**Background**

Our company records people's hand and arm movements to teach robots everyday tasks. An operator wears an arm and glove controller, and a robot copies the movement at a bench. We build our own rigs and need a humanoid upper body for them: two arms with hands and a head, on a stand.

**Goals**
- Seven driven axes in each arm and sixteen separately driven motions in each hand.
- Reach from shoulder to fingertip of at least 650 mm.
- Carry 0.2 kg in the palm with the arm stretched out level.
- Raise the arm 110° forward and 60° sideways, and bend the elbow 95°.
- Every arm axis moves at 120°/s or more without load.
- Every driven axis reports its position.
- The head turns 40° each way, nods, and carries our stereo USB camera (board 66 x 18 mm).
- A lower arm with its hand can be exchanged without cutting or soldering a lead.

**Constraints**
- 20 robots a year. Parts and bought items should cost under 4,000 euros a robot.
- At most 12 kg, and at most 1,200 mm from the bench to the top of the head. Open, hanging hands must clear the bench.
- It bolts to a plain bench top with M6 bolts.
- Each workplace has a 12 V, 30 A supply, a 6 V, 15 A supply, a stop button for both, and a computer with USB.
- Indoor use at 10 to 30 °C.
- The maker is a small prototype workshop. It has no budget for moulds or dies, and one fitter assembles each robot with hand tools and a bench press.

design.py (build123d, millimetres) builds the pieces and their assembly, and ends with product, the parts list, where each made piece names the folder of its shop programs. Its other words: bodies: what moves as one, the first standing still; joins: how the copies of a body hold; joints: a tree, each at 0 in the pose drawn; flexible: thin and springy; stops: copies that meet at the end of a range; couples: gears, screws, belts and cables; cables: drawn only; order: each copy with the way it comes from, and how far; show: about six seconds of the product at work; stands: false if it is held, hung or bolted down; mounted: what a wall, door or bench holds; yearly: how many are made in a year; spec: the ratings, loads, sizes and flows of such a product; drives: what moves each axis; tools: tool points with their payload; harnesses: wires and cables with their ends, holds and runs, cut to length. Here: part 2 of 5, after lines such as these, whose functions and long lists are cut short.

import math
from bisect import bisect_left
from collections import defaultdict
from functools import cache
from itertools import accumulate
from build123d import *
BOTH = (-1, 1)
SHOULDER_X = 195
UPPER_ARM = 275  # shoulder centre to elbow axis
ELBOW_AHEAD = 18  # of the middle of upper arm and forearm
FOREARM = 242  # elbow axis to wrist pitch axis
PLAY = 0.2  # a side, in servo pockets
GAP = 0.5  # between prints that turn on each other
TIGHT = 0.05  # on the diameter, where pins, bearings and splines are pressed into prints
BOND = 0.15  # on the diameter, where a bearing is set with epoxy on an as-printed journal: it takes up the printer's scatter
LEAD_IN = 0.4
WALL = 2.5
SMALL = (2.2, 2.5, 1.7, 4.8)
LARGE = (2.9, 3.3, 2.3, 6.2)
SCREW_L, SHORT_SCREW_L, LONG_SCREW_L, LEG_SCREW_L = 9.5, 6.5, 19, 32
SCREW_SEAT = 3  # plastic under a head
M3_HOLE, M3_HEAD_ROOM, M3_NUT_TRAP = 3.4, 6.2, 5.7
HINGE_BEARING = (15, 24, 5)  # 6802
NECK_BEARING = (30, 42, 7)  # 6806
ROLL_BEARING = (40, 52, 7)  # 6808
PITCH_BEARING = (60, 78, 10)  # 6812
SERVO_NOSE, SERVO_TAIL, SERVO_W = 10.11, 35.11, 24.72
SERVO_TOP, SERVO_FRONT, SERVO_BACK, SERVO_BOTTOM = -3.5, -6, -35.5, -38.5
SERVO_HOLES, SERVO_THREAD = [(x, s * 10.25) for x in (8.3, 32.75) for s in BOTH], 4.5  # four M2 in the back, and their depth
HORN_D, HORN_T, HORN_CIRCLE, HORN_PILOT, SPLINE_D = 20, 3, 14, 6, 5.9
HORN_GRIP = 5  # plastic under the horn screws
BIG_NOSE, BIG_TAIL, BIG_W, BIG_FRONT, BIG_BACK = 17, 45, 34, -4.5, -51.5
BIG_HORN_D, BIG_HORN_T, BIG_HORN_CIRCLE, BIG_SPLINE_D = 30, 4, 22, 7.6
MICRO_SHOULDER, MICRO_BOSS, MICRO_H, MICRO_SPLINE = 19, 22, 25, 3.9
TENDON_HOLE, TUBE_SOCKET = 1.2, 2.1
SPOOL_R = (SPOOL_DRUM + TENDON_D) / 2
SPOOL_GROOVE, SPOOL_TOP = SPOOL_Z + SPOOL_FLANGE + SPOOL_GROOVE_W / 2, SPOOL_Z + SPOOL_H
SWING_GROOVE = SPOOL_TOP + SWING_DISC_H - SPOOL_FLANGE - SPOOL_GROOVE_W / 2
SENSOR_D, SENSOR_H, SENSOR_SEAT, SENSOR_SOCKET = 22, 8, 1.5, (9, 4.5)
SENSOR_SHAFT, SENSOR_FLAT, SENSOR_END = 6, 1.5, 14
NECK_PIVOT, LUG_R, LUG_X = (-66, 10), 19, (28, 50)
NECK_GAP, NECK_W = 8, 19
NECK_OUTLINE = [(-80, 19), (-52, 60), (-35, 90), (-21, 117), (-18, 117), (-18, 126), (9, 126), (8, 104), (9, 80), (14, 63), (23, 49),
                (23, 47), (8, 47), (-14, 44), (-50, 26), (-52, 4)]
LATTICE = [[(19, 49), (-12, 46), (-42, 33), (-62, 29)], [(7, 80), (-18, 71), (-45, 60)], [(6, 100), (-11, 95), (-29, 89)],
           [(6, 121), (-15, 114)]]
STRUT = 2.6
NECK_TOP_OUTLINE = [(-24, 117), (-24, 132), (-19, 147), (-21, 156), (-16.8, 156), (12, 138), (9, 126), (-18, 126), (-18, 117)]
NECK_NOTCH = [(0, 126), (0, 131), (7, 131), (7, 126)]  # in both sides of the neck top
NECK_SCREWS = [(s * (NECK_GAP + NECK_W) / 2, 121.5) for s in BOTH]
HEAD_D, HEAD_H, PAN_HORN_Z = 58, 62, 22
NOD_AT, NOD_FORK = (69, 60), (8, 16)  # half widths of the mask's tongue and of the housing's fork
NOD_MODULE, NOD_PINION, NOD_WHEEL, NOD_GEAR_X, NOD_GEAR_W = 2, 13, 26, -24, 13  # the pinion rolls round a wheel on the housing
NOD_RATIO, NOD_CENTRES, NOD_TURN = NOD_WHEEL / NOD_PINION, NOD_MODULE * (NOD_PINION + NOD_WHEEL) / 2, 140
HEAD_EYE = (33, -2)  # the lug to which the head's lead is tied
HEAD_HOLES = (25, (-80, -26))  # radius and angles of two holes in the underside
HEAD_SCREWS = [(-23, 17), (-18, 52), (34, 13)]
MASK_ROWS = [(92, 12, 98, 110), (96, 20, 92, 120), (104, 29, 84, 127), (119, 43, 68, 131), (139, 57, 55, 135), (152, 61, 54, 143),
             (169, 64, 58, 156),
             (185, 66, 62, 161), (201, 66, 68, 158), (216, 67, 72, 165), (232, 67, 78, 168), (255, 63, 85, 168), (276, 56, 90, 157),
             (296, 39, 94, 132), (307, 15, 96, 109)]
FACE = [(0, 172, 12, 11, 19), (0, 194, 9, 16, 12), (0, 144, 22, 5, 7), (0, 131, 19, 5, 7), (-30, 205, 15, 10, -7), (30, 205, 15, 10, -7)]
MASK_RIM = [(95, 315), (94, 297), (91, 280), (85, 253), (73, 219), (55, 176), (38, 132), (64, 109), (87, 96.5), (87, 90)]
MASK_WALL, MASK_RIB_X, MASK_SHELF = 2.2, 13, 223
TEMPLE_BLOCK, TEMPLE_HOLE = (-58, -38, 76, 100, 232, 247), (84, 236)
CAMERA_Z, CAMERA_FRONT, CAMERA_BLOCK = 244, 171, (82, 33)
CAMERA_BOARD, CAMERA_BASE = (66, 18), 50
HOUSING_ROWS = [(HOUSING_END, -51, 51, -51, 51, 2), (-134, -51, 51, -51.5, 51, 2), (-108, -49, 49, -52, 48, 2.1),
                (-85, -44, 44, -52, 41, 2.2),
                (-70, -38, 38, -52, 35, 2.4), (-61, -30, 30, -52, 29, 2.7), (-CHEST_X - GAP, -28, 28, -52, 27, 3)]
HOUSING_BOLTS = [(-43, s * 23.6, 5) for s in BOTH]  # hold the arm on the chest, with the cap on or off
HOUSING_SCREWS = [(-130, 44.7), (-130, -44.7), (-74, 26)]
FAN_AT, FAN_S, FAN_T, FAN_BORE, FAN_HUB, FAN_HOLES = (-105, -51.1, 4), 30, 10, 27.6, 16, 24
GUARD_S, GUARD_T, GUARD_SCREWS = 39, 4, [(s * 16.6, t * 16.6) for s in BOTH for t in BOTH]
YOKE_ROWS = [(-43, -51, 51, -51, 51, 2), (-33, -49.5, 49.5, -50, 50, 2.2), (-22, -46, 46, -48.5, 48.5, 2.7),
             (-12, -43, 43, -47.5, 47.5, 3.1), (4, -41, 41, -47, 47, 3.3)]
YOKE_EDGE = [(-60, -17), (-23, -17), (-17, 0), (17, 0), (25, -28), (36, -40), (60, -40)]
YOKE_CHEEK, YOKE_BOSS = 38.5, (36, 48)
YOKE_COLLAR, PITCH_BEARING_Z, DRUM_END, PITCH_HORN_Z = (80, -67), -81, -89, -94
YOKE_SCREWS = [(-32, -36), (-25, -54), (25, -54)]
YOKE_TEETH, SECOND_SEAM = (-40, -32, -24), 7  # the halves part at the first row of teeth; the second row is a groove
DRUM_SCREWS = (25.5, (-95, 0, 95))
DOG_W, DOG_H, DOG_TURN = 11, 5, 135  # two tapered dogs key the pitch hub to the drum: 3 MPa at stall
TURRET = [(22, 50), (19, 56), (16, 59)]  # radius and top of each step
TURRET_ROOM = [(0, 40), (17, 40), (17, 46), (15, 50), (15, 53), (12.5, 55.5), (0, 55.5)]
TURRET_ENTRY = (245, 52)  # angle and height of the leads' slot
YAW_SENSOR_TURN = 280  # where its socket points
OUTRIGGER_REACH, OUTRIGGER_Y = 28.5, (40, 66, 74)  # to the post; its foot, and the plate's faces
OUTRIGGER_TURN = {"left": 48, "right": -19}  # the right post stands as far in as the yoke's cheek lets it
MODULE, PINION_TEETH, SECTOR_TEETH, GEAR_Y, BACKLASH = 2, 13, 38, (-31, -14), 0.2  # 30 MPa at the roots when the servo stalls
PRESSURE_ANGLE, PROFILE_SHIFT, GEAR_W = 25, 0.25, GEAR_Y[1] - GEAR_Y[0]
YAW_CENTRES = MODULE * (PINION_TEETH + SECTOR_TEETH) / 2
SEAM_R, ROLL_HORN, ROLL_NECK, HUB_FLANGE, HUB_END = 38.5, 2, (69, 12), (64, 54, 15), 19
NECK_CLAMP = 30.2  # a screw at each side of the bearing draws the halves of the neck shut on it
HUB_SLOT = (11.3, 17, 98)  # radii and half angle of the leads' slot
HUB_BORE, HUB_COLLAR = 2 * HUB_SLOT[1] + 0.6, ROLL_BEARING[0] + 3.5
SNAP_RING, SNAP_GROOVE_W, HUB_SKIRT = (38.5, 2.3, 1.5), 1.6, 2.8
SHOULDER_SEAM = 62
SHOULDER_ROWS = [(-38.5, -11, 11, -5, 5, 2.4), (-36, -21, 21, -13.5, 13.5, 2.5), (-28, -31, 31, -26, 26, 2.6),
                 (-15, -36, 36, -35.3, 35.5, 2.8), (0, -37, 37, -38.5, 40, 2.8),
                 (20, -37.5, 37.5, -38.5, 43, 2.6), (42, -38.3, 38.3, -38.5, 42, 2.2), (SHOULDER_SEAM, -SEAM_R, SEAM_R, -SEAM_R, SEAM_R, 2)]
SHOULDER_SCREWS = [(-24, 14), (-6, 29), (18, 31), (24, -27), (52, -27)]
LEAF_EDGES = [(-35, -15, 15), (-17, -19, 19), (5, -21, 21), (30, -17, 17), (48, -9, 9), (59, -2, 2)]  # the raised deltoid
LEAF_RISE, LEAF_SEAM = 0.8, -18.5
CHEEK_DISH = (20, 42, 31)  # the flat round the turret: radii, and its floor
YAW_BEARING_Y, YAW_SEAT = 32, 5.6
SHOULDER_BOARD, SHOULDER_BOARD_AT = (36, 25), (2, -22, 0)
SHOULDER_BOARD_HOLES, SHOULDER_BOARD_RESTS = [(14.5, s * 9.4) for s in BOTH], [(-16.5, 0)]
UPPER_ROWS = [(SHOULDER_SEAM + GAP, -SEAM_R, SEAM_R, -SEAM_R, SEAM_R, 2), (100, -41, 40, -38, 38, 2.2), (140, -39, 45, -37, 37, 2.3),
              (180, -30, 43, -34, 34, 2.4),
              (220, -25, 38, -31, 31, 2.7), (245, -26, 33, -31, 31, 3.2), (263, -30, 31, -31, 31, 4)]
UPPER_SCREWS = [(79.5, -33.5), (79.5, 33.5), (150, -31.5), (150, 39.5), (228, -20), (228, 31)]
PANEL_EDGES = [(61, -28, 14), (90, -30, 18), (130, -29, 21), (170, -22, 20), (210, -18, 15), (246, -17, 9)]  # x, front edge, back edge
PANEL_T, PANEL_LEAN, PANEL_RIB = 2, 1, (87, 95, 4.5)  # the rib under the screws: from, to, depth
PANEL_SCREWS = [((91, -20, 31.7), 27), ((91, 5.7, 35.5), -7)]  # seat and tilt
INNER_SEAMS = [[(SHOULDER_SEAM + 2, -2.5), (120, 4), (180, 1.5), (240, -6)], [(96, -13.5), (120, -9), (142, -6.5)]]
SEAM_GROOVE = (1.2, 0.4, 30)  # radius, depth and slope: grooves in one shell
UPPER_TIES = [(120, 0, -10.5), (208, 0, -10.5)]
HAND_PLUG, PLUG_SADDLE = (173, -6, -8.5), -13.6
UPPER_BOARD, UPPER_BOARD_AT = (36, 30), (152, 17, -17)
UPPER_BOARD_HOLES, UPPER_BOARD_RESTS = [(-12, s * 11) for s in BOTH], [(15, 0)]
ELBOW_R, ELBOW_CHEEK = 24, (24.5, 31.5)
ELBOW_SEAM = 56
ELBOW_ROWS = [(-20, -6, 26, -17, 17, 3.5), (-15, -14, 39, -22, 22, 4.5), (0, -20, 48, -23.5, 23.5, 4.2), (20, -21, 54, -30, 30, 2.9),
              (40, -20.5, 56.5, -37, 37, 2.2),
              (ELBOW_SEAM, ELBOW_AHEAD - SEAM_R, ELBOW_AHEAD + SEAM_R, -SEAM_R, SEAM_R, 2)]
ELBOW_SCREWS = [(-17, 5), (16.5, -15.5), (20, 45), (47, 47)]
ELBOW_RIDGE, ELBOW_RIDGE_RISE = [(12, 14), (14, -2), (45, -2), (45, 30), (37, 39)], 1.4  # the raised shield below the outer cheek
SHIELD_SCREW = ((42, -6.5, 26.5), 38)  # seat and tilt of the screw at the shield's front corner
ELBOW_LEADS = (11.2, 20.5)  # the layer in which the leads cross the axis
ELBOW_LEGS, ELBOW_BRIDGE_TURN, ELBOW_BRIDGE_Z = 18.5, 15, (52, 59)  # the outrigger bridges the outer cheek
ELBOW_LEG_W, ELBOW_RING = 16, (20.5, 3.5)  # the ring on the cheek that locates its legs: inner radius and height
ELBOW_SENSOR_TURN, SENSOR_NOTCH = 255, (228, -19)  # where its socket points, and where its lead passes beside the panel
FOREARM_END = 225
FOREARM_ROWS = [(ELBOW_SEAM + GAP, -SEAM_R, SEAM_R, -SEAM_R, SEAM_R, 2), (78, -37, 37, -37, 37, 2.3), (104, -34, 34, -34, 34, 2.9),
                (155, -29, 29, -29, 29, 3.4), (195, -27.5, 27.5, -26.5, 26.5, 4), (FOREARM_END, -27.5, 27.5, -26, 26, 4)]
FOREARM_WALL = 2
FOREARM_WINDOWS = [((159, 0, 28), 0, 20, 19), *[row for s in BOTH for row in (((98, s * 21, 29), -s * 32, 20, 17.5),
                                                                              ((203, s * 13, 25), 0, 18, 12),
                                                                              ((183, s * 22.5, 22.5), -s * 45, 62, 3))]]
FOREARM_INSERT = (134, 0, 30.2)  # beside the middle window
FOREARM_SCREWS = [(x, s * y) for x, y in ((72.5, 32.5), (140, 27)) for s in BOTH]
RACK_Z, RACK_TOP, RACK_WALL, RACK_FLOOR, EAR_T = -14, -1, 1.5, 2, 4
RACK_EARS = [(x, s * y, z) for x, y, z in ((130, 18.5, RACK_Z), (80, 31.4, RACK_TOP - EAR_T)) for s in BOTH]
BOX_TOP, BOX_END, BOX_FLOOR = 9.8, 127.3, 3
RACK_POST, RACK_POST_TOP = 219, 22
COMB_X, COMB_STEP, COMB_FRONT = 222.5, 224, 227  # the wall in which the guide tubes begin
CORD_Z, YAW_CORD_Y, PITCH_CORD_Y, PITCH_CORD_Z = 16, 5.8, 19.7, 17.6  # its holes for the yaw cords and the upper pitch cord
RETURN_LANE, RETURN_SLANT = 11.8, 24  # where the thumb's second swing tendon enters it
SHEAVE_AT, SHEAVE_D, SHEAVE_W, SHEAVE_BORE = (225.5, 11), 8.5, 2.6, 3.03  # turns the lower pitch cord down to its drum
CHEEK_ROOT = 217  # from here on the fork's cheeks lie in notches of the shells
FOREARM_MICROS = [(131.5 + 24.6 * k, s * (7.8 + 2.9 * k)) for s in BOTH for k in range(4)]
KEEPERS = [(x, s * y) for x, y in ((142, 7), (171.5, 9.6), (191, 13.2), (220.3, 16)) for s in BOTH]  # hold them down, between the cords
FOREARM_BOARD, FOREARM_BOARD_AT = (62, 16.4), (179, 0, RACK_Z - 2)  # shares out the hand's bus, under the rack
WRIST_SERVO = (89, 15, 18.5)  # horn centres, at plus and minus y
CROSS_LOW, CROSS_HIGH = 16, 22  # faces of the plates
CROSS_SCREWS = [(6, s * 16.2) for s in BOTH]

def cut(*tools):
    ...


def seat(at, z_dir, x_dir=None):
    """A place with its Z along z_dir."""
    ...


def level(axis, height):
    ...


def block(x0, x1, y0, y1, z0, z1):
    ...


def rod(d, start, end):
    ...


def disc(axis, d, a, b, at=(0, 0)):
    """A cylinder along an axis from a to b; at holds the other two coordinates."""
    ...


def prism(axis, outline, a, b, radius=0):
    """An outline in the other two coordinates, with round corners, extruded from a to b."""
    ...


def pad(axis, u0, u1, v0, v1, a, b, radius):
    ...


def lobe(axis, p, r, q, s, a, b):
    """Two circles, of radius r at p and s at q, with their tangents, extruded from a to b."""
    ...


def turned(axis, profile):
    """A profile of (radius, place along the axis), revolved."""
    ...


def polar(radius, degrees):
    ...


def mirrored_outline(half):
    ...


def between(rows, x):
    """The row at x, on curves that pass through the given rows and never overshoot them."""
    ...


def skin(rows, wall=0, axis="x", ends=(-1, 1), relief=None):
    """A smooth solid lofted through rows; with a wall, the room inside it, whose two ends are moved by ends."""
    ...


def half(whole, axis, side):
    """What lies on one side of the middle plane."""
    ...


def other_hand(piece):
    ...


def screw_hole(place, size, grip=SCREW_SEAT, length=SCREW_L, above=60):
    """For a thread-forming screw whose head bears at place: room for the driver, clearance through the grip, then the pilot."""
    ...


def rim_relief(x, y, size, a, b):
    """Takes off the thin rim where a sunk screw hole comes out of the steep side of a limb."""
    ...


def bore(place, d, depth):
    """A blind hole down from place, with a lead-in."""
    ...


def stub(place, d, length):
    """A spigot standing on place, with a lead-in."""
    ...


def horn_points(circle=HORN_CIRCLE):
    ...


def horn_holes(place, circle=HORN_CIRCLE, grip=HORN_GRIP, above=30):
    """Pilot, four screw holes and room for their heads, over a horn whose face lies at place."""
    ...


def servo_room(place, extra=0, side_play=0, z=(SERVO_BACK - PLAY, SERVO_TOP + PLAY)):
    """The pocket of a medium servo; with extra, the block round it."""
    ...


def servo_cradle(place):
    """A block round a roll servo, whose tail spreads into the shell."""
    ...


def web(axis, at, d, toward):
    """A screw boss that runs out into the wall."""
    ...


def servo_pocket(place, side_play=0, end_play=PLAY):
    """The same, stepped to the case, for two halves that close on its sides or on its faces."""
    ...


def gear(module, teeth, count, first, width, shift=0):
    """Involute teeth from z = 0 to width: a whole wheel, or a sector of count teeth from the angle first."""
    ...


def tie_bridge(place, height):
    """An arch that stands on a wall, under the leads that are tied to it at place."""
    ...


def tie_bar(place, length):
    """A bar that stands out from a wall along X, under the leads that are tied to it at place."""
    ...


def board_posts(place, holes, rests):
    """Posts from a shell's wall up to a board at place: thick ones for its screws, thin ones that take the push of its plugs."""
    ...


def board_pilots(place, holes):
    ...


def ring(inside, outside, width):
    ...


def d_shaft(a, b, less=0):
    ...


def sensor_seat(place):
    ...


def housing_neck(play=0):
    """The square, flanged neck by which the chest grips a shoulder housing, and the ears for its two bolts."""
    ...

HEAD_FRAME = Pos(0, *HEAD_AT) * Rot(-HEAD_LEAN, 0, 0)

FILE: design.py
PAN_SERVO = seat((0, 0, PAN_HORN_Z), (0, 0, -1), (0, 1, 0))
NOD_SERVO = Pos(0, *NOD_AT) * seat((NOD_GEAR_X, *polar(NOD_CENTRES, NOD_TURN)), (-1, 0, 0), (0, 0, 1))
NOD_MESH = 270 - NOD_TURN  # from the pinion to the wheel
NOD_BEARINGS = [seat((s * NOD_FORK[0], *NOD_AT), (s, 0, 0), (0, 1, 0)) for s in BOTH]
NOD_CAP_SCREWS = [seat((x, -SCREW_SEAT, z), (0, -1, 0)) for x, z in ((SERVO_TAIL + 5, -21), (-3, SERVO_BOTTOM - 5))]
NECK_SCREW_SEATS = [seat((x, -21, z), (0, -1, 0)) for x, z in NECK_SCREWS]
HEAD_SCREW_SEATS = [seat((SCREW_SEAT, *p), (1, 0, 0)) for p in HEAD_SCREWS]
CAMERA_SEAT = seat((0, CAMERA_FRONT, CAMERA_Z), (0, 1, 0), (1, 0, 0))
MASK_TIE, TEMPLE_TIE = seat((27, 111, MASK_SHELF + 10), (0, 0, 1), (-0.4, 1, 0)), seat((-48, 88, TEMPLE_BLOCK[5] + 7), (0, 0, 1), (0, 1, 0))
EYE_TIE = seat((-NOD_FORK[1] - 1.8, HEAD_EYE[0] - 7.5, HEAD_EYE[1] - 2.5), (-1, 0, 0), (0, -0.3, 1))
CAMERA_SCREWS = [Pos(s * 37, 0, SCREW_SEAT) for s in BOTH]


def make_neck_side():
    cells = [cell for low, high in zip(LATTICE, LATTICE[1:])
             for cell in [*zip(low, low[1:], high), *zip(low[1:], high[1:], high)]]
    with BuildPart() as part:
        with BuildSketch():
            Polygon(*NECK_OUTLINE[::-1], align=None)
            with Locations(NECK_PIVOT):
                Circle(LUG_R - 2)
                Circle(2.7, mode=Mode.SUBTRACT)
            for cell in cells:
                with BuildSketch(mode=Mode.SUBTRACT) as window:
                    Polygon(*cell[::-1], align=None)
                    offset(amount=-STRUT / 2, kind=Kind.INTERSECTION)
                    fillet(window.vertices(), 0.6)
        extrude(amount=NECK_W, dir=(0, 0, 1))
        cut(disc("x", LARGE[2], -19, -10, (NECK_SCREWS[0][1], NECK_W / 2)))
    return part.part


def make_neck_spacer():
    return ring(5.4, 16, NECK_GAP)


def make_neck_top():
    reach = NECK_GAP / 2 + NECK_W - 2
    with BuildPart() as part:
        add(prism("x", NECK_TOP_OUTLINE, -reach, reach))
        add([HEAD_FRAME * tool for tool in (disc("z", 33.5, -19, 1), stub(Pos(0, 0, 1), NECK_BEARING[0] - BOND, 8),
                                            disc("z", 28, 0, PAN_HORN_Z))])
        horn = HEAD_FRAME * PAN_SERVO
        cut(*horn_holes(horn)[:-1], *[horn * disc("z", M3_HEAD_ROOM, HORN_GRIP, 90, p) for p in horn_points()])
        cut(*[prism("x", NECK_NOTCH, s * (reach - 1.5), s * reach) for s in BOTH])
        cut(block(-8.5, 8.5, -30, -17, 110, 125), *[screw_hole(place, LARGE) for place in NECK_SCREW_SEATS])
    return part.part


@cache
def head_housing():
    """Turns on the neck round the pan servo, and reaches into the mask with a fork."""
    tongue, fork = NOD_FORK
    _, outside, width = NECK_BEARING
    with BuildPart() as part:
        add(Rot(0, 0, 45) * disc("z", HEAD_D, 0, HEAD_H))
        add([prism("x", [(0, 0), (40, 0), (NOD_AT[0], HEAD_H), (0, HEAD_H)], -fork, fork), lobe("x", (33, 12), 11, NOD_AT, 12, -fork, fork)])
        cut(block(-tongue - GAP, tongue + GAP, SERVO_TAIL + 5, 100, -1, 100))
        add([tool for place in NOD_BEARINGS
             for tool in (place * disc("z", 17.6, 0, 1), stub(place * Rot(180, 0, 0), HINGE_BEARING[0] - BOND, HINGE_BEARING[2]))])
        cut(disc("z", outside - 4, -20, PAN_HORN_Z + 2), disc("z", outside, 1, 1 + width + PLAY), disc("z", HORN_D + 2, 0, PAN_HORN_Z + 5))
        cut(*servo_pocket(PAN_SERVO), PAN_SERVO * block(8, 19, -11, 11, -45, -30))
        cut(*[screw_hole(place, LARGE) for place in HEAD_SCREW_SEATS])
    return part.part


def make_head_housing_left():
    """Carries the wheel of the nod drive, toothed on the side away from the cheek."""
    fork = NOD_FORK[1]
    teeth = gear(NOD_MODULE, NOD_WHEEL, 15, NOD_MESH + 180 - 10.5 * 360 / NOD_WHEEL, NOD_GEAR_W, -PROFILE_SHIFT)
    with BuildPart() as part:
        add([half(head_housing(), "x", -1), disc("x", 22, -fork, NOD_GEAR_X, NOD_AT), disc("x", 38, NOD_GEAR_X, NOD_GEAR_X - NOD_GEAR_W, NOD_AT)])
        add([NOD_SERVO * Pos(*polar(NOD_CENTRES, NOD_MESH)) * teeth, disc("x", 21, -fork, 4 - fork, HEAD_EYE)])
        cut(disc("x", 11, -fork - 1, 8 - fork, HEAD_EYE))
    return part.part


def make_head_housing_right():
    with BuildPart() as part:
        add(half(head_housing(), "x", 1))
        cut(*[disc("z", 2.5, 0, 6, polar(HEAD_HOLES[0], turn)) for turn in HEAD_HOLES[1]])
    return part.part


def make_nod_pinion():
    with BuildPart() as part:
        add(gear(NOD_MODULE, NOD_PINION, NOD_PINION, NOD_MESH, NOD_GEAR_W, PROFILE_SHIFT))
        cut(*horn_holes(Pos(), grip=NOD_GEAR_W))
    return part.part


def nod_cradle(side):
    """The block round the nod servo: its front half is part of the mask, its rear half is the cap."""
    lugs = [place * disc("z", 9.5, -SCREW_SEAT - 10, 0) for place in NOD_CAP_SCREWS]
    return half(servo_room(Pos(), WALL, z=(SERVO_BOTTOM, SERVO_FRONT + 1)).fuse(*lugs), "y", side)


def nod_pocket():
    return [*servo_pocket(Pos()), block(-7.8, SERVO_TAIL - 0.5, -7.8, 7.8, SERVO_FRONT, 0), disc("z", HORN_D + 2, SERVO_TOP - 0.3, 0),
            block(8, 19, -11, 11, -50, -30), *[screw_hole(place, LARGE) for place in NOD_CAP_SCREWS]]


def make_nod_servo_cap():
    with BuildPart() as part:
        add(nod_cradle(-1))
        cut(*nod_pocket())
    return part.part


def mask_skin(wall=0):
    """Lofted upward through ovals that carry the relief of the face."""
    low, high = MASK_ROWS[0][0] + wall, MASK_ROWS[-1][0] - wall
    outlines, count = [], 36
    for k in range(count + 1):
        t = k / count
        z = low + (high - low) * (t - 0.08 * math.sin(2 * math.pi * t))
        _, width, middle, front = between(MASK_ROWS, z)
        _, next_width, _, next_front = between(MASK_ROWS, z + 1)
        width, front = width - wall * math.hypot(1, next_width - width), front - wall * math.hypot(1, next_front - front)
        points = []
        for i in range(count):
            turn = 360 * i / count
            across, ahead = polar(1, turn + 25 * math.sin(math.radians(turn)) - 90)
            x = width * across
            relief = sum(h * math.exp(-((x - u) / a) ** 2 - ((z - v) / b) ** 2) for u, v, a, b, h in FACE) * max(ahead, 0)
            points.append((x, middle + (front - middle) * ahead + relief, z))
        outlines.append(Wire([Edge.make_spline([Vector(p) for p in points], periodic=True, parameters=list(range(count + 1)))]))
    return Solid.make_loft(outlines)


def make_mask():
    _, *pivot = (HEAD_FRAME * Pos(0, *NOD_AT)).position
    cradle, tongue = HEAD_FRAME * NOD_SERVO, NOD_FORK[0]
    wide, high = (v / 2 for v in CAMERA_BLOCK)
    long, short = (v / 2 + PLAY for v in CAMERA_BOARD)
    ribs = [block(s * (MASK_RIB_X - 1.5), s * (MASK_RIB_X + 1.5), 0, 200, MASK_SHELF + 1, 320) for s in BOTH]
    ribs += [block(-1.5, 1.5, pivot[0], 200, pivot[1] - 12, MASK_SHELF + 1), block(-80, 80, 104, 200, MASK_SHELF, MASK_SHELF + 3),
             CAMERA_SEAT * block(1 - wide, wide - 1, 1 - high, high - 1, -12, 9)]
    x0, x1, y0, y1, z0, z1 = TEMPLE_BLOCK
    ribs += [block(-80, x0 + 1, y0 + 12, y1 - 1, z0 + 1, z1 - 1)]
    with BuildPart() as part:
        add(mask_skin())
        cut(mask_skin(MASK_WALL).cut(*ribs))
        cut(prism("x", [*MASK_RIM, (-80, 90), (-80, 315)], -90, 90))
        for s in BOTH:
            add(prism("x", [(68, 248), (101, 248), (101, 302), (89, 302)], s * (MASK_RIB_X - 1.5), s * (MASK_RIB_X + 1.5)))
            cut(disc("x", 3, s * 60, s * 80, TEMPLE_HOLE))
        cut(cradle * block(-20, SERVO_TAIL + 10.3, -80, 0, -50, 0), pad("x", 119, 150, 229, 252, -20, 20, 4))  # ways for cap and camera cable
        add([cradle * nod_cradle(1), lobe("x", pivot, 16, (102, 208), 8, -tongue, tongue)])
        add([pad("y", -16, 16, 300, 309, 87, 103, 2), CAMERA_SEAT * pad("z", -wide, wide, -high, high, -26, 0, 4)])
        add([block(*TEMPLE_BLOCK) - block(x0 + 2, x1 - 2, y0 + 2, y1 - 2, z0, z1 - 2), tie_bridge(MASK_TIE * Pos(0, 0, -0.3), 8),
             tie_bridge(TEMPLE_TIE, 8)])
        cut(CAMERA_SEAT * block(-long, long, -short, short, -8, 1), CAMERA_SEAT * block(3 - long, long - 3, 2 - short, short - 2, -28, 0))
        cut(*[cradle * tool for tool in nod_pocket()], disc("x", 21, -tongue, tongue, pivot),
            *[bore(HEAD_FRAME * place, HINGE_BEARING[1] - TIGHT, HINGE_BEARING[2]) for place in NOD_BEARINGS],
            *[screw_hole(CAMERA_SEAT * place, SMALL) for place in CAMERA_SCREWS])
    return part.part


def make_camera_cover():
    with BuildPart() as part:
        with BuildSketch():
            RectangleRounded(*CAMERA_BLOCK, 4)
        extrude(amount=5)
        chamfer(part.edges().group_by(Axis.Z)[-1], 0.6)
        with GridLocations(CAMERA_BASE, 0, 2, 1):
            Hole(6.2)
        cut(*[screw_hole(place, SMALL) for place in CAMERA_SCREWS])
    return part.part


# ---------------------------------------------------------------- shoulder housing

SHOULDER_FRAME = seat((-SHOULDER_X, 0, 0), (-1, 0, 0), (0, 0, -1))
PITCH_SERVO = SHOULDER_FRAME * Pos(0, 0, PITCH_HORN_Z)
FAN_SEAT = seat(FAN_AT, (0, -1, 0), (1, 0, 0))
HOUSING_SCREW_SEATS = [seat((x, -SCREW_SEAT, z), (0, -1, 0)) for x, z in HOUSING_SCREWS]
GUARD_SCREW_SEATS = [Pos(*p, 2) for p in GUARD_SCREWS]


def large_servo_room(play=0):
    end, side = PLAY + play, BIG_W / 2 + play
    return PITCH_SERVO * pad("z", -BIG_NOSE - end, BIG_TAIL + end, -side, side, BIG_BACK - end, BIG_FRONT + end, 4.5)


@cache
def shoulder_housing():
    _, outside, width = PITCH_BEARING
    fan, guard, low = FAN_S / 2 + PLAY, GUARD_S / 2, PITCH_BEARING_Z
    solid = [block(-170, -SHOULDER_X - low + 3, -60, 60, -60, 60), block(-66, 0, -60, 60, -60, 60), block(-79, -60, -60, 60, 21, 60),
             block(-98, -90, -60, 60, -60, 60) - FAN_SEAT * block(-fan, fan, -fan, fan, -24, 0),
             block(-170, 0, -60, FAN_AT[1] + FAN_T + 2, -60, 60)]
    with BuildPart() as part:
        add(skin(HOUSING_ROWS))
        cut(skin(HOUSING_ROWS, 3).cut(*solid))
        add([*housing_neck(), FAN_SEAT * pad("z", -guard, guard, -guard, guard, -FAN_T - 2, 0, 3)])
        cut(SHOULDER_FRAME * turned("z", [(0, low - 4), (outside / 2 - 2.5, low - 4), (outside / 2 - 2.5, low - PLAY),
                                          (outside / 2, low - PLAY), (outside / 2, low + width),
                                          (outside / 2 - 2.5, low + width), (outside / 2 - 2.5, YOKE_COLLAR[1] - 1),
                                          (YOKE_COLLAR[0] / 2 + 1, YOKE_COLLAR[1] - 1), (YOKE_COLLAR[0] / 2 + 1, 0), (0, 0)]))
        cut(large_servo_room(), PITCH_SERVO * disc("z", BIG_HORN_D + 2, BIG_FRONT, 0), pad("x", -15, 15, -15, 15, -60, -30, 4))
        cut(prism("z", [(-70, -20.5), (-47.5, -20.5), (-42, -14), (-70, -14)], -4, 4))  # way for the fan's leads
        cut(*[disc("z", d, low, 40, (x, y)) for x, y, z in HOUSING_BOLTS for d, low in ((4.4, -40), (7.8, z))],
            *[block(x - 2.5, -30, y - math.copysign(2.5, y), 2 * y, z, 40) for x, y, z in HOUSING_BOLTS])
        cut(*[FAN_SEAT * tool for tool in (pad("z", -guard - PLAY, guard + PLAY, -guard - PLAY, guard + PLAY, 0, 9, 3),
                                           pad("z", -fan, fan, -fan, fan, -FAN_T, 1, 2.5), disc("z", FAN_BORE, -FAN_T - 3, 0))])
        cut(*[pad("y", x, x + 3, -32, -12, 20, 60, 1) for x in (-87, -80, -73)])  # the air leaves at the front
        cut(*[screw_hole(place, LARGE) for place in HOUSING_SCREW_SEATS],
            *[screw_hole(FAN_SEAT * place, SMALL, 2, SHORT_SCREW_L) for place in GUARD_SCREW_SEATS])
    return part.part


def make_housing_front():
    return half(shoulder_housing(), "y", 1)


def make_housing_back():
    return half(shoulder_housing(), "y", -1)


def make_fan_guard():
    with BuildPart() as part:
        with BuildSketch():
            RectangleRounded(GUARD_S, GUARD_S, 3)
            with BuildSketch(mode=Mode.SUBTRACT) as windows:
                Circle(GUARD_S / 2 - 2.2)
                for turn in (45, -45):
                    Rectangle(GUARD_S, 4, rotation=turn, mode=Mode.SUBTRACT)
                fillet([v for v in windows.vertices() if abs(v.Y) > 1 or abs(v.X) < 5], 4)
        extrude(amount=GUARD_T)
        cut(*[screw_hole(place, SMALL, 2) for place in GUARD_SCREW_SEATS], *[place * disc("z", 7, 0, 3) for place in GUARD_SCREW_SEATS])
    return part.part


# ---------------------------------------------------------------- shoulder

YAW_SERVO = seat((0, GEAR_Y[1], -YAW_CENTRES), (0, -1, 0), (0, 0, -1))

SHOULDER_ROLL_SERVO = seat((SHOULDER_SEAM + ROLL_HORN, 0, 0), (1, 0, 0), (0, 0, 1))
OUTRIGGER_SEATS = {side: Rot(0, -turn, 0) * seat((0, 0, 0), (0, 1, 0), (1, 0, 0)) for side, turn in OUTRIGGER_TURN.items()}
YAW_SENSOR_Y = TURRET[2][1] - SENSOR_SEAT
YAW_SENSOR = Rot(0, -YAW_SENSOR_TURN, 0) * seat((0, YAW_SENSOR_Y, 0), (0, 1, 0), (1, 0, 0))
OUTRIGGER_SCREW = Pos(OUTRIGGER_REACH, 0, OUTRIGGER_Y[0] + 8)
ENTRY = Rot(0, -TURRET_ENTRY[0], 0) * Pos(0, TURRET_ENTRY[1], 0)
TURRET_TIE, SHOULDER_TIE = ENTRY * seat((25.5, 0.7, 0), (0, -1, 0), (1, 0, 0)), Pos(38, -1, -15)
PITCH_HUB = Pos(0, 0, PITCH_HORN_Z) * Rot(0, 0, 225)
DRUM_SCREW_SEATS = [seat((*polar(DRUM_SCREWS[0], turn), HORN_GRIP - SCREW_SEAT), (0, 0, -1)) for turn in DRUM_SCREWS[1]]
YOKE_SCREW_SEATS = [seat((x, SCREW_SEAT, z), (0, 1, 0)) for x, z in YOKE_SCREWS]
SHOULDER_BOARD_SEAT = seat(SHOULDER_BOARD_AT, (0, 1, 0), (1, 0, 0))
SHOULDER_SCREW_SEATS = [seat((x, SCREW_SEAT, z), (0, 1, 0)) for x, z in SHOULDER_SCREWS]


def make_yaw_pinion():
    with BuildPart() as part:
        add(gear(MODULE, PINION_TEETH, PINION_TEETH, 180, GEAR_W, PROFILE_SHIFT))
        cut(*horn_holes(Pos(), grip=GEAR_W))
    return part.part


def hub_dogs(reach):
    """Tapered, so that the drum's screws draw them home without play."""
    flank = [(DOG_W / 2, HORN_GRIP), (DOG_W / 2 - 0.5, HORN_GRIP + DOG_H)]
    return Rot(0, 0, DOG_TURN) * prism("x", flank + [(-y, z) for y, z in flank[::-1]], -reach, reach)


def make_pitch_hub():
    """A cup on the large horn: it takes the end of the yoke's drum and holds the bearing's inner ring."""
    depth = PITCH_BEARING_Z - DRUM_END
    with BuildPart() as part:
        Cylinder(PITCH_BEARING[0] / 2 + 2.7, HORN_GRIP + depth, align=(Align.CENTER, Align.CENTER, Align.MIN))
        cut(bore(Pos(0, 0, HORN_GRIP + depth), PITCH_BEARING[0] + 2 * PLAY, depth))
        add(hub_dogs(PITCH_BEARING[0] / 2 + 1))
        cut(*horn_holes(Pos(), BIG_HORN_CIRCLE), *[screw_hole(place, LARGE) for place in DRUM_SCREW_SEATS])
    return part.part


@cache
def yoke_body():
    drum, collar, shoulder = (PITCH_BEARING[0] + TIGHT) / 2, YOKE_COLLAR[0] / 2, PITCH_BEARING_Z + PITCH_BEARING[2]
    hollow = [(22, YOKE_CHEEK), (31, 35.5), (40, 28)]
    steps = [(r, y) for (r, top), low in zip(TURRET, (YOKE_CHEEK, TURRET[0][1], TURRET[1][1])) for y in (low, top)]
    with BuildPart() as part:
        add(skin(YOKE_ROWS, axis="z"))
        cut(prism("y", [*YOKE_EDGE, (60, 20), (-60, 20)], -60, 60))
        cut(turned("y", mirrored_outline([(0, YOKE_CHEEK), *hollow])), pad("x", -YOKE_CHEEK, YOKE_CHEEK, -40.2, 40, -6, 60, 17))
        add(turned("z", [(0, -42), (collar, -42), (collar, YOKE_COLLAR[1]), (drum + 2.6, YOKE_COLLAR[1]), (drum + 2.6, shoulder),
                         (drum, shoulder),
                         (drum, DRUM_END + LEAD_IN), (drum - LEAD_IN, DRUM_END), (0, DRUM_END)]))
        add([disc("y", YOKE_BOSS[0], -YOKE_CHEEK, -YOKE_BOSS[1]), turned("y", [(0, YOKE_CHEEK), *steps, (0, TURRET[2][1])])])
        for s in BOTH:
            add([disc("y", 17.6, s * YOKE_CHEEK, s * (YOKE_CHEEK - 1.5)),
                 stub(seat((0, s * (YOKE_CHEEK - 1.5), 0), (0, -s, 0)), HINGE_BEARING[0] - BOND, HINGE_BEARING[2])])
        cut(*servo_pocket(YAW_SERVO, PLAY, 0), YAW_SERVO * block(-13, -8, -7, 11.6, SERVO_BACK, SERVO_FRONT))
        cut(YAW_SERVO * disc("z", 32.4, GEAR_Y[1], GEAR_W + GAP), YAW_SERVO * disc("z", 21.5, 0, GEAR_W + 2.4),
            disc("y", 80.6, GEAR_Y[0] - GAP, GEAR_Y[1] + GAP))  # pinion, its screw heads, and sector
        cut(disc("z", 30, DRUM_END, DRUM_END + 6), PITCH_HUB * hub_dogs(40), sensor_seat(YAW_SENSOR))
        # the leads come in at the turret, and go on through the axle and down the cheek to the yaw servo
        cut(turned("y", TURRET_ROOM), disc("y", 10.4, 30, 41), ENTRY * pad("x", -2.7, 2.7, -5.2, 5.2, 0, 25, 2),
            block(-4.5, 4.5, 40, 45.3, -42, 0), pad("y", -0.7, 4.5, -33, -22.5, 44, 52, 1),
            prism("x", [(45.3, -36), (45.3, -41.5), (36, -50), (26, -50), (30, -42), (40, -34)], -4.5, 4.5),
            YAW_SERVO * block(-7, 17, -11, 11, -48, -30))
        add(tie_bar(TURRET_TIE, 10))
        cut(*[screw_hole(place, LARGE) for place in YOKE_SCREW_SEATS],
            *[screw_hole(PITCH_HUB * place, LARGE) for place in DRUM_SCREW_SEATS])
    return part.part


def yoke_parting(play):
    """The back half's side of the seam, which is toothed across the hood."""
    return [block(-60, 60, 0, 80, -100, 30), *[block(-60, -39 + play, -6 - play, 1, z - play, z + 4 + play) for z in YOKE_TEETH]]


def make_yoke_front():
    with BuildPart() as part:
        add(yoke_body())
        cut(*yoke_parting(2 * PLAY))
    return part.part


def make_yoke_back():
    def zigzag(more):
        y = SECOND_SEAM + more
        teeth = [p for z in YOKE_TEETH for p in ((y, z - more), (y + 6, z - more), (y + 6, z + 4 + more), (y, z + 4 + more))]
        return [(y, YOKE_ROWS[0][0] - GAP), *teeth, (y, YOKE_EDGE[0][1] + 1)]

    with BuildPart() as part:
        add(yoke_body())
        cut(block(-60, 60, -60, 0, -100, 30).cut(*yoke_parting(0)))
        cut(prism("x", zigzag(0) + zigzag(0.9)[::-1], -60, -35) - skin(YOKE_ROWS, 0.8, "z"))
        # the edges over which the leads bend in the turret are eased
        cut(prism("x", [(45, -21), (49, -14), (45, -14)], -4.5, 4.5), ENTRY * block(0, 16.2, -6, -0.5, -5, 5))
    return part.part


def make_shoulder_outrigger():
    """Stands on the shoulder shell and turns the shaft of the angle sensor on top of the turret."""
    foot, under, top = OUTRIGGER_Y
    post = (OUTRIGGER_REACH, 0)
    with BuildPart() as part:
        add(lobe("z", (0, 0), 15, post, 6, under, top))
        chamfer(part.edges().group_by(Axis.Z)[-1], 1)
        add(disc("z", 11, foot, under, post))
        cut(d_shaft(under, YAW_SENSOR_Y + SENSOR_END + GAP, TIGHT), screw_hole(OUTRIGGER_SCREW, LARGE, 8))
    return part.part


NECK_CLAMP_SEATS = [seat((s * NECK_CLAMP, -SCREW_SEAT, 1 + ROLL_BEARING[2] / 2), (0, -1, 0)) for s in BOTH]


def neck_profile(gap=0):
    r, length = ROLL_NECK[0] / 2 + gap, ROLL_NECK[1] + gap
    return [(0, -1), (r, -1), (r, length - 2.3), (r - 7.5, length), (0, length)]


def roll_neck(place):
    """Reaches into the next link, and holds the outer ring of the roll bearing."""
    return place * Pos(0, 0, -ROLL_HORN) * turned("z", neck_profile())


def roll_features(place):
    """Servo pocket, bearing groove, and the leads' way past the servo's nose."""
    r, width = ROLL_BEARING[1] / 2, ROLL_BEARING[2]
    groove = turned("z", [(0, SERVO_TOP), (r - 5, SERVO_TOP), (r - 2, -0.5), (r - 2, 1), (r, 1), (r, 1 + width),
                          (r - 2, 1 + width), (r - 2, 12), (0, 12)])
    return [*servo_pocket(place), place * groove, place * block(-17.5, -SERVO_NOSE, -5.5, 5.5, -44, 0),
            *[screw_hole(place * clamp, SMALL) for clamp in NECK_CLAMP_SEATS]]


def hub_flange(axis, a, b, play=0):
    d, flats, _ = HUB_FLANGE
    return disc(axis, d + 2 * play, a, b) & pad(axis, -flats / 2 - play, flats / 2 + play, -flats / 2, flats / 2, a, b, 0)


def hub_socket(seam):
    """What two shell halves leave free to close on a roll hub."""
    start = seam + HUB_FLANGE[2]
    return [Pos(seam, 0, 0) * turned("x", neck_profile(GAP)), hub_flange("x", start, seam + HUB_END, PLAY),
            disc("x", 46, seam, seam + HUB_END + 5)]


def make_roll_hub():
    inner, outer, sweep = HUB_SLOT
    flange, top, shoulder = HUB_FLANGE[2] - ROLL_HORN, HUB_END - ROLL_HORN, 1 + ROLL_BEARING[2]
    journal, groove, lip = (ROLL_BEARING[0] + TIGHT) / 2, SNAP_RING[0] / 2, 1 - SNAP_GROOVE_W
    with BuildPart() as part:
        add([hub_flange("z", flange, top), disc("z", HUB_COLLAR, shoulder, flange)])
        add(turned("z", [(0, shoulder), (journal, shoulder), (journal, 1), (groove, 1), (groove, lip), (journal, lip),
                         (journal, LEAD_IN - HUB_SKIRT), (journal - LEAD_IN, -HUB_SKIRT), (0, -HUB_SKIRT)]))
        cut(*[disc("z", HUB_BORE, a, b) for a, b in ((HORN_GRIP, top), (-HUB_SKIRT, 0))], *horn_holes(Pos()))
        with BuildSketch():
            with BuildLine(mode=Mode.PRIVATE):
                arc = CenterArc((0, 0), (inner + outer) / 2, 180 - sweep, 2 * sweep)
            SlotArc(arc, outer - inner)
        extrude(amount=top, dir=(0, 0, 1), mode=Mode.SUBTRACT)
    return part.part


def gear_lane(inside, a, b, more=0):
    """The part of the shoulder shell that the pinion runs over, outside a diameter."""
    return prism("y", [(0, 0), polar(70, 182 - more), polar(70, 235), polar(70, 290 + more)], a, b) - disc("y", inside, -60, 60)


@cache
def shoulder_shell(side):
    post, foot = polar(OUTRIGGER_REACH, OUTRIGGER_TURN[side]), OUTRIGGER_Y[0]
    inner, outer, floor = CHEEK_DISH
    leaf = skin(SHOULDER_ROWS[1:], -LEAF_RISE, ends=(0, 1)) & outline_wall(LEAF_EDGES)
    solid = [block(SHOULDER_SEAM - 4, 70, -50, 50, -50, 50), *servo_cradle(SHOULDER_ROLL_SERVO),
             block(-WALL, outer + WALL, floor - WALL, 50, -50, 50),
             lobe("y", post, 5, (post[0], 2.4 * post[1]), 5, 26, 50),
             *board_posts(SHOULDER_BOARD_SEAT, SHOULDER_BOARD_HOLES, SHOULDER_BOARD_RESTS),
             gear_lane(56, -50, GEAR_Y[1] + 3, 4), *[web("y", (x, z), 9.5, (min(x, 0), z)) for x, z in SHOULDER_SCREWS],
             *[turned("y", [(0, s * (YAW_BEARING_Y - 2)), (15.5, s * (YAW_BEARING_Y - 2)), (35, s * 50), (0, s * 50)]) for s in BOTH]]
    with BuildPart() as part:
        add([skin(SHOULDER_ROWS), *(leaf - block(LEAF_SEAM - 0.4, LEAF_SEAM + 0.4, -50, 50, 0, 60)).solids()])
        cut(skin(SHOULDER_ROWS[1:], WALL, ends=(0, 1)).cut(*solid))
        cut(disc("y", 2 * outer, floor, 50).cut(disc("y", 2 * inner, 0, 60), block(-60, 0, 0, 60, -60, 60)))
        add([roll_neck(SHOULDER_ROLL_SERVO), disc("y", 11, 27, foot, post)])
        cut(*roll_features(SHOULDER_ROLL_SERVO), SHOULDER_ROLL_SERVO * block(-8, 25, -10.8, 10.8, -44, -30))
        cut(disc("y", 21, -50, 50), *[bore(seat((0, s * (YAW_BEARING_Y + YAW_SEAT), 0), (0, s, 0)), HINGE_BEARING[1] - TIGHT, YAW_SEAT)
                                      for s in BOTH])
        cut(*[screw_hole(place, LARGE) for place in SHOULDER_SCREW_SEATS], *board_pilots(SHOULDER_BOARD_SEAT, SHOULDER_BOARD_HOLES),
            screw_hole(OUTRIGGER_SEATS[side] * OUTRIGGER_SCREW, LARGE, 8, LONG_SCREW_L))
    return part.part


def make_shoulder_shell_front():
    """Carries the toothed sector of the yaw drive, under the yoke's hood."""
    low, high = GEAR_Y
    step = 360 / SECTOR_TEETH
    sector = level("y", high) * gear(MODULE, SECTOR_TEETH, 10, 270 - 8.5 * step, GEAR_W, -PROFILE_SHIFT)
    sector -= turned("y", [(0, low - 1), (24.5, low - 1), (28, low + 6), (28, high + 1), (0, high + 1)])
    with BuildPart() as part:
        add(half(shoulder_shell("left"), "y", -1))
        cut(gear_lane(MODULE * (SECTOR_TEETH - 3.2), low - 1, high + 1.2))
        add([sector, tie_bridge(SHOULDER_TIE * Pos(0, -2, 0), 22)])
    return part.part


def make_shoulder_shell_back(side="left"):
    with BuildPart() as part:
        add(half(shoulder_shell(side), "y", 1))
        cut(*[Rot(90, 0, 0) * rim_relief(SHOULDER_SEAM + ROLL_HORN + clamp.position.Z, clamp.position.X, SMALL, -SCREW_SEAT - 1, -30)
              for clamp in NECK_CLAMP_SEATS])
    return part.part


def make_right_shoulder_shell_back():
    return other_hand(make_shoulder_shell_back("right"))


# ---------------------------------------------------------------- upper arm and elbow

ELBOW_AT = (UPPER_ARM, -ELBOW_AHEAD)
ELBOW_SERVO = seat((0, 0, -ELBOW_CHEEK[0]), (0, 0, -1), (0, 1, 0))
FOREARM_ROLL_SERVO = seat((ELBOW_SEAM + ROLL_HORN, 0, 0), (1, 0, 0), (0, -1, 0))
PANEL_SCREW_SEATS = [Pos(at) * Rot(tilt, 0, 0) for at, tilt in PANEL_SCREWS]
SHIELD_SCREW_SEAT = Pos(SHIELD_SCREW[0]) * Rot(SHIELD_SCREW[1], 0, 0)
ELBOW_TIE = seat((34, ELBOW_AHEAD + 15, -3), (0, -1, 0), (1, 0, 0))
ELBOW_BRIDGE, ELBOW_AXLE_END = Pos(*ELBOW_AT) * Rot(0, 0, ELBOW_BRIDGE_TURN), ELBOW_BRIDGE_Z[0] + SENSOR_SEAT - SENSOR_H - GAP
ELBOW_SENSOR = seat((0, 0, ELBOW_BRIDGE_Z[0] + SENSOR_SEAT), (0, 0, -1), (*polar(1, ELBOW_SENSOR_TURN), 0))
LEG_GRIP = ELBOW_BRIDGE_Z[1] - 2 - ELBOW_CHEEK[1]
LEG_SCREW_SEATS = [Pos(s * ELBOW_LEGS, 0, ELBOW_CHEEK[1] + LEG_GRIP) for s in BOTH]


def outline_wall(edges, play=0, lean=0):
    """All that lies over the outer side of a limb between two curved edges; with lean, its sides stand square to the skin."""
    with BuildPart() as part:
        for z in (12, 50):
            front = [(x, y - play - lean * (z - 26)) for x, y, _ in edges]
            back = [(x, y + play + lean * (z - 34) / 2) for x, _, y in edges]
            with BuildSketch(Plane((play, 0, z))):
                with BuildLine():
                    Spline(*front)
                    Line(front[-1], back[-1])
                    Spline(*back[::-1])
                    Line(back[0], front[0])
                make_face()
        loft(ruled=True)
    return part.part


def bridge_legs(a, b, play=0):
    x, y = ELBOW_R - GAP + 10 * play, ELBOW_LEG_W / 2 + play
    return pad("z", -x, x, -y, y, a, b, 2)


@cache
def upper_arm_shell():
    inner, outer = ELBOW_CHEEK
    solid = [block(0, SHOULDER_SEAM + HUB_END + 3, -60, 60, -60, 60), block(80, 96, -60, 60, 20, 60), block(238, 280, -60, 60, inner, 60)]
    solid += [block(x - 4.5, x + 4.5, y - math.copysign(4.5, y), 2 * y, -50, 50) for x, y in UPPER_SCREWS[2:]]
    solid += [block(80, UPPER_TIES[1][0], -1, 1, -60, -22)]  # rib
    solid += board_posts(Pos(UPPER_BOARD_AT), UPPER_BOARD_HOLES, UPPER_BOARD_RESTS)
    with BuildPart() as part:
        add(skin(UPPER_ROWS))
        cut(skin(UPPER_ROWS, WALL).cut(*solid))
        add([lobe("z", ELBOW_AT, ELBOW_R, (259, -8), 12, s * inner, s * outer) for s in BOTH])
        cut(disc("z", 2 * ELBOW_R + 1, -inner, inner, ELBOW_AT),
            prism("z", [(244, -40), (250, -18), (275, -18), (275, -40)], -inner, inner))
        add([tie_bridge(Pos(x, y, z), z - between(UPPER_ROWS, x)[3] - 1.5) for x, y, z in UPPER_TIES])
        add(tie_bridge(Pos(*HAND_PLUG[:2], PLUG_SADDLE + 1.6), PLUG_SADDLE - between(UPPER_ROWS, HAND_PLUG[0])[3] - 0.5))
        cut(*hub_socket(SHOULDER_SEAM), *horn_holes(Pos(*ELBOW_AT) * ELBOW_SERVO), *board_pilots(Pos(UPPER_BOARD_AT), UPPER_BOARD_HOLES))
        cut(bore(Pos(*ELBOW_AT, outer), HINGE_BEARING[1] - TIGHT, HINGE_BEARING[2]), disc("z", 21, 0, 40, ELBOW_AT))
        cut(*[screw_hole(seat((*p, -SCREW_SEAT), (0, 0, -1)), LARGE) for p in UPPER_SCREWS],
            *[rim_relief(*p, LARGE, -10.5, -50) for p in UPPER_SCREWS])
    return part.part


def seam_groove(line, turn):
    """A round groove, thrown from the middle plane onto the upper arm's skin."""
    radius, depth, _ = SEAM_GROOVE
    body, guide, way = skin(UPPER_ROWS), Edge.make_spline([Vector(x, 0, z) for x, z in line]), Vector(0, *polar(1, turn))
    hits = [max(body.find_intersection_points(Axis(guide @ (k / 16), way)), key=lambda hit: hit[0].dot(way)) for k in range(17)]
    with BuildPart() as groove:
        with BuildLine():
            path = Spline(*[point + normal * math.copysign(radius - depth, normal.dot(way)) for point, normal in hits])
        with BuildSketch(Plane(path @ 0, z_dir=path % 0, x_dir=(path % 0).cross(way).cross(path % 0))):
            Circle(radius)
        sweep()
    return groove.part


def make_upper_arm_inner_shell():
    grooves = [seam_groove(line, turn) for line in INNER_SEAMS for turn in (-SEAM_GROOVE[2], 180 + SEAM_GROOVE[2])]
    with BuildPart() as part:
        add(half(upper_arm_shell(), "z", -1))
        cut(*grooves)
    return part.part


def panel_rib(play=0):
    start, end, depth = PANEL_RIB
    return prism("x", [(0, 0), (-45 - 2 * play, 55), (18 + 2 * play, 55)], start - 2 * play,
                 end + 10 * play) - skin(UPPER_ROWS, depth + play)


def make_upper_arm_outer_shell():
    (x, y), (inside, height), cheek = SENSOR_NOTCH, ELBOW_RING, ELBOW_CHEEK[1]
    with BuildPart() as part:
        add(half(upper_arm_shell(), "z", 1))
        cut(outline_wall(PANEL_EDGES, 0.4, PANEL_LEAN) & block(96, 238, -50, 50, 0, 60))
        cut(outline_wall(PANEL_EDGES, 0.3, PANEL_LEAN) - skin(UPPER_ROWS, PANEL_T + PLAY))
        cut(panel_rib(PLAY), *[screw_hole(place, SMALL, 2) for place in PANEL_SCREW_SEATS])
        cut(pad("z", x - 5, x + 5, y - 2.5, y + 8, 12, 40, 2), pad("y", x - 4.8, x + 4.8, 16, 40, y - 10, y, 1))
        add(Pos(*ELBOW_AT, cheek) * ring(2 * inside, 2 * ELBOW_R - GAP, height) - ELBOW_BRIDGE * bridge_legs(0, 50, PLAY))
        cut(*[screw_hole(ELBOW_BRIDGE * place, LARGE, LEG_GRIP, LEG_SCREW_L) for place in LEG_SCREW_SEATS])
    return part.part


def make_upper_arm_panel():
    with BuildPart() as part:
        add(skin(UPPER_ROWS))
        cut(skin(UPPER_ROWS, PANEL_T) - panel_rib())
        add(outline_wall(PANEL_EDGES, 0, PANEL_LEAN), mode=Mode.INTERSECT)
        cut(*[screw_hole(place, SMALL, 2) for place in PANEL_SCREW_SEATS])
    return part.part


@cache
def elbow_link():
    roll = Pos(0, ELBOW_AHEAD, 0) * FOREARM_ROLL_SERVO
    tongue, (low, high) = ELBOW_CHEEK[0] - GAP, ELBOW_LEADS
    solid = [block(-30, 27, -40, 70, -60, 60), block(ELBOW_SEAM - 4, 70, -40, 70, -50, 50), *servo_cradle(roll),
             web("z", ELBOW_SCREWS[-1], 8, (0, 1)), Pos(SHIELD_SCREW[0]) * block(-3.5, 3.5, -15, 8, -15, 15)]
    shoulder = ELBOW_CHEEK[1] - HINGE_BEARING[2]
    with BuildPart() as part:
        add([skin(ELBOW_ROWS), skin(ELBOW_ROWS[2:], -ELBOW_RIDGE_RISE) & prism("z", ELBOW_RIDGE, 0, 50, 2)])
        cut(skin(ELBOW_ROWS[2:], WALL).cut(*solid))
        add([disc("z", 2 * ELBOW_R - 1, -tongue, tongue), roll_neck(roll)])
        cut(*[disc("z", 2 * (ELBOW_R + GAP), s * tongue, s * 50) for s in BOTH])
        add([disc("z", 17.6, tongue, shoulder), stub(Pos(0, 0, shoulder), HINGE_BEARING[0] - BOND, ELBOW_AXLE_END - shoulder)])
        cut(*roll_features(roll), *servo_pocket(ELBOW_SERVO, PLAY, 0), ELBOW_SERVO * disc("z", HORN_D + 2, -7, 0))
        cut(block(-12, 20, -11.5, 31.5, low - PLAY, high), block(10, 22.3, -11.5, 35.5, -10.8, high - 1),
            prism("z", [(0, 9), (-30, 9), (-30, -30), (16, -30), (22.3, -11.5)], low + 1, high))
        cut(*[screw_hole(Pos(*p, SCREW_SEAT), SMALL) for p in ELBOW_SCREWS], ELBOW_SENSOR * d_shaft(0, SENSOR_END + GAP, TIGHT))
    return part.part


def make_elbow_link_inner():
    with BuildPart() as part:
        add([half(elbow_link(), "z", -1), tie_bridge(ELBOW_TIE, 21.5)])
    return part.part


def make_elbow_link_outer():
    with BuildPart() as part:
        add(half(elbow_link(), "z", 1))
        cut(screw_hole(SHIELD_SCREW_SEAT, SMALL, 0.5, SHORT_SCREW_L))
    return part.part


def make_elbow_outrigger():
    """A bridge on the outer cheek. It holds the angle sensor over the end of the elbow's axle."""
    foot, (under, top) = ELBOW_CHEEK[1], ELBOW_BRIDGE_Z
    arch = [(11, foot), (11, foot + 2), (14, foot + 8), (14, under)]  # its toes keep the cheek's bearing in
    with BuildPart() as part:
        with BuildSketch(Plane.XY.offset(under)):
            RectangleRounded(2 * ELBOW_LEGS + 12, SENSOR_D + 3.5, 6)
        extrude(amount=top - under)
        chamfer(part.edges().group_by(Axis.Z)[-1], 1)
        add(bridge_legs(foot, under) - prism("y", arch + [(-x, z) for x, z in arch[::-1]], -20, 20))
        cut(sensor_seat(ELBOW_SENSOR), *[screw_hole(place, LARGE, LEG_GRIP, LEG_SCREW_L) for place in LEG_SCREW_SEATS])
    return part.part


# ---------------------------------------------------------------- forearm and wrist

WRIST_SERVOS = {"wrist yaw": Pos(WRIST_SERVO[0], -WRIST_SERVO[1], WRIST_SERVO[2]), "wrist pitch": Pos(*WRIST_SERVO)}
RACK_MICROS = [Pos(x, y, RACK_Z + RACK_FLOOR) for x, y in FOREARM_MICROS]
TENDON_Z = RACK_Z + RACK_FLOOR + SPOOL_GROOVE
RACK_TIE, WRIST_TIES = seat((78.5, 0, RACK_TOP + 1.6), (0, 0, 1), (-1, 0, 0)), [Pos(FOREARM_END + 4.5, s * 5.7, -1) for s in BOTH]
FOREARM_BOARD_SEAT = seat(FOREARM_BOARD_AT, (0, 0, -1), (1, 0, 0))
POST_SCREWS = [Pos(RACK_POST, 0, RACK_POST_TOP + 2.5), seat((RACK_POST, 0, RACK_Z - SCREW_SEAT), (0, 0, -1))]
CROSS_SCREW_SEATS = [Pos(*p, CROSS_HIGH) for p in CROSS_SCREWS]
EAR_SCREW_SEATS = [Pos(x, y, z + EAR_T) for x, y, z in RACK_EARS]
SERVO_SCREW_SEATS = [place * seat((*p, SERVO_BACK - BOX_FLOOR), (0, 0, -1)) for place in WRIST_SERVOS.values() for p in SERVO_HOLES[:2]]
SHEAVE_SEATS = {s: seat((SHEAVE_AT[0], s * PITCH_CORD_Y, SHEAVE_AT[1]), (0, s, 0), (1, 0, 0)) for s in BOTH}


def tendon_lane(y):
    """A forearm tendon leaves its spool on the inner side."""
    return y - math.copysign(SPOOL_R, y)


def return_lane(x, side=-1):
    """The thumb's second swing tendon leaves its disc on the outer side, and slants through the comb above the others."""
    return x, side * (RETURN_LANE - (x - COMB_X) * math.tan(math.radians(RETURN_SLANT))), RACK_Z + RACK_FLOOR + SWING_GROOVE


def tube_end(mouth, step, way_out):
    """A guide tube butts on the step; only its tendon goes on."""
    return rod(TUBE_SOCKET, mouth, step), rod(TENDON_HOLE, step, way_out)


def fairlead(a, b):
    """A hole along X for a cord that bends at its mouths."""
    r = TENDON_HOLE / 2
    return turned("x", [(0, a), (r + 0.7, a), (r + 0.2, a + 0.4), (r, a + 1.2), (r, b - 1.2), (r + 0.2, b - 0.4), (r + 0.7, b), (0, b)])


@cache
def forearm_shell():
    x, side = WRIST_SERVO[0], WRIST_SERVO[1] + SERVO_W / 2 + RACK_WALL + 2 * PLAY
    bosses = [block(0, ELBOW_SEAM + HUB_END + 1.8, -50, 50, -50, 50)]
    bosses += [block(u - 4, u + 4, v - math.copysign(3.2, v), 2 * v, -40, 40) for u, v in FOREARM_SCREWS[2:]]
    bosses += [disc("z", 8, -40, w, (u, v)) for u, v, w in RACK_EARS[:2]]
    bosses += [block(u - 6, u + 4, v - math.copysign(2.1, v), 2 * v, -40, w) for u, v, w in RACK_EARS[2:]]
    bosses += [disc("z", 8, -40, RACK_Z, (RACK_POST, 0)), disc("z", 8, RACK_POST_TOP, 40, (RACK_POST, 0))]
    bosses += [disc("z", 3.6, RACK_Z + RACK_FLOOR + MICRO_SHOULDER, 40, p) for p in KEEPERS]
    with BuildPart() as part:
        add(skin(FOREARM_ROWS))
        cut(skin(FOREARM_ROWS, FOREARM_WALL).cut(*bosses))
        cut(*hub_socket(ELBOW_SEAM), pad("z", x, BOX_END + PLAY, -side, side, RACK_Z - PLAY, BOX_TOP + PLAY, 4.5))
        cut(*[Pos(at) * Rot(tilt, 0, 0) * pad("z", -a / 2, a / 2, -b / 2, b / 2, -6, 15, min(b / 3, 2))
              for at, tilt, a, b in FOREARM_WINDOWS])
        cut(*[rim_relief(u, v, SMALL, 10, 50) for u, v in FOREARM_SCREWS])
        cut(pad("y", CHEEK_ROOT - PLAY, FOREARM, RACK_Z - PLAY, PLAY - RACK_Z, -40, 40, 2))
        cut(*[screw_hole(Pos(*p, SCREW_SEAT), SMALL) for p in FOREARM_SCREWS], *[screw_hole(place, SMALL) for place in POST_SCREWS],
            *[screw_hole(place, SMALL, above=1) for place in EAR_SCREW_SEATS])
    return part.part


def make_forearm_outer_shell():
    with BuildPart() as part:
        add([half(forearm_shell(), "z", 1), Pos(FOREARM_INSERT) * disc("z", 7, -4, -0.5)])
        cut(Pos(FOREARM_INSERT) * disc("z", 3, -4, 2))
        add(block(ELBOW_SEAM + HUB_END + PLAY, ELBOW_SEAM + HUB_END + 1.8, -22, 22, 10, 24))  # keeps the leads' slack off the wrist spools
    return part.part


def make_forearm_inner_shell():
    return half(forearm_shell(), "z", -1)

def wrist_servo_box():
    """Low at the servos' noses, where the leads come in and the floor holds them down; high at their tails, which the cords press on."""
    x, y, z = WRIST_SERVO
    nose, side, floor = x - SERVO_NOSE - PLAY - RACK_WALL, y + SERVO_W / 2 + PLAY + RACK_WALL, z + SERVO_BACK - BOX_FLOOR
    edge, tail = x + SERVO_HOLES[0][0] + 2.5, x + SERVO_TAIL
    with BuildPart() as part:
        add(prism("y", [(nose, floor), (edge + 3, floor), (edge + 11, RACK_Z), (BOX_END, RACK_Z), (BOX_END, BOX_TOP), (edge + 8, BOX_TOP),
                        (x - 5, RACK_TOP), (nose, RACK_TOP)], -side, side))
        cut(pad("z", edge, tail, 3.1 - side, side - 3.1, floor, RACK_Z, 0.6),
            *[prism("x", [(s * side, floor + BOX_FLOOR), (s * side, floor), (s * (side - 1.2), floor)], nose, tail) for s in BOTH])
        add(pad("z", nose, BOX_END, -side, side, floor, BOX_TOP, 4.5), mode=Mode.INTERSECT)
        add([block(tail - 3.5, BOX_END, s * 6, s * 13.8, floor, RACK_Z) for s in BOTH])  # the tails rest here
    return part.part
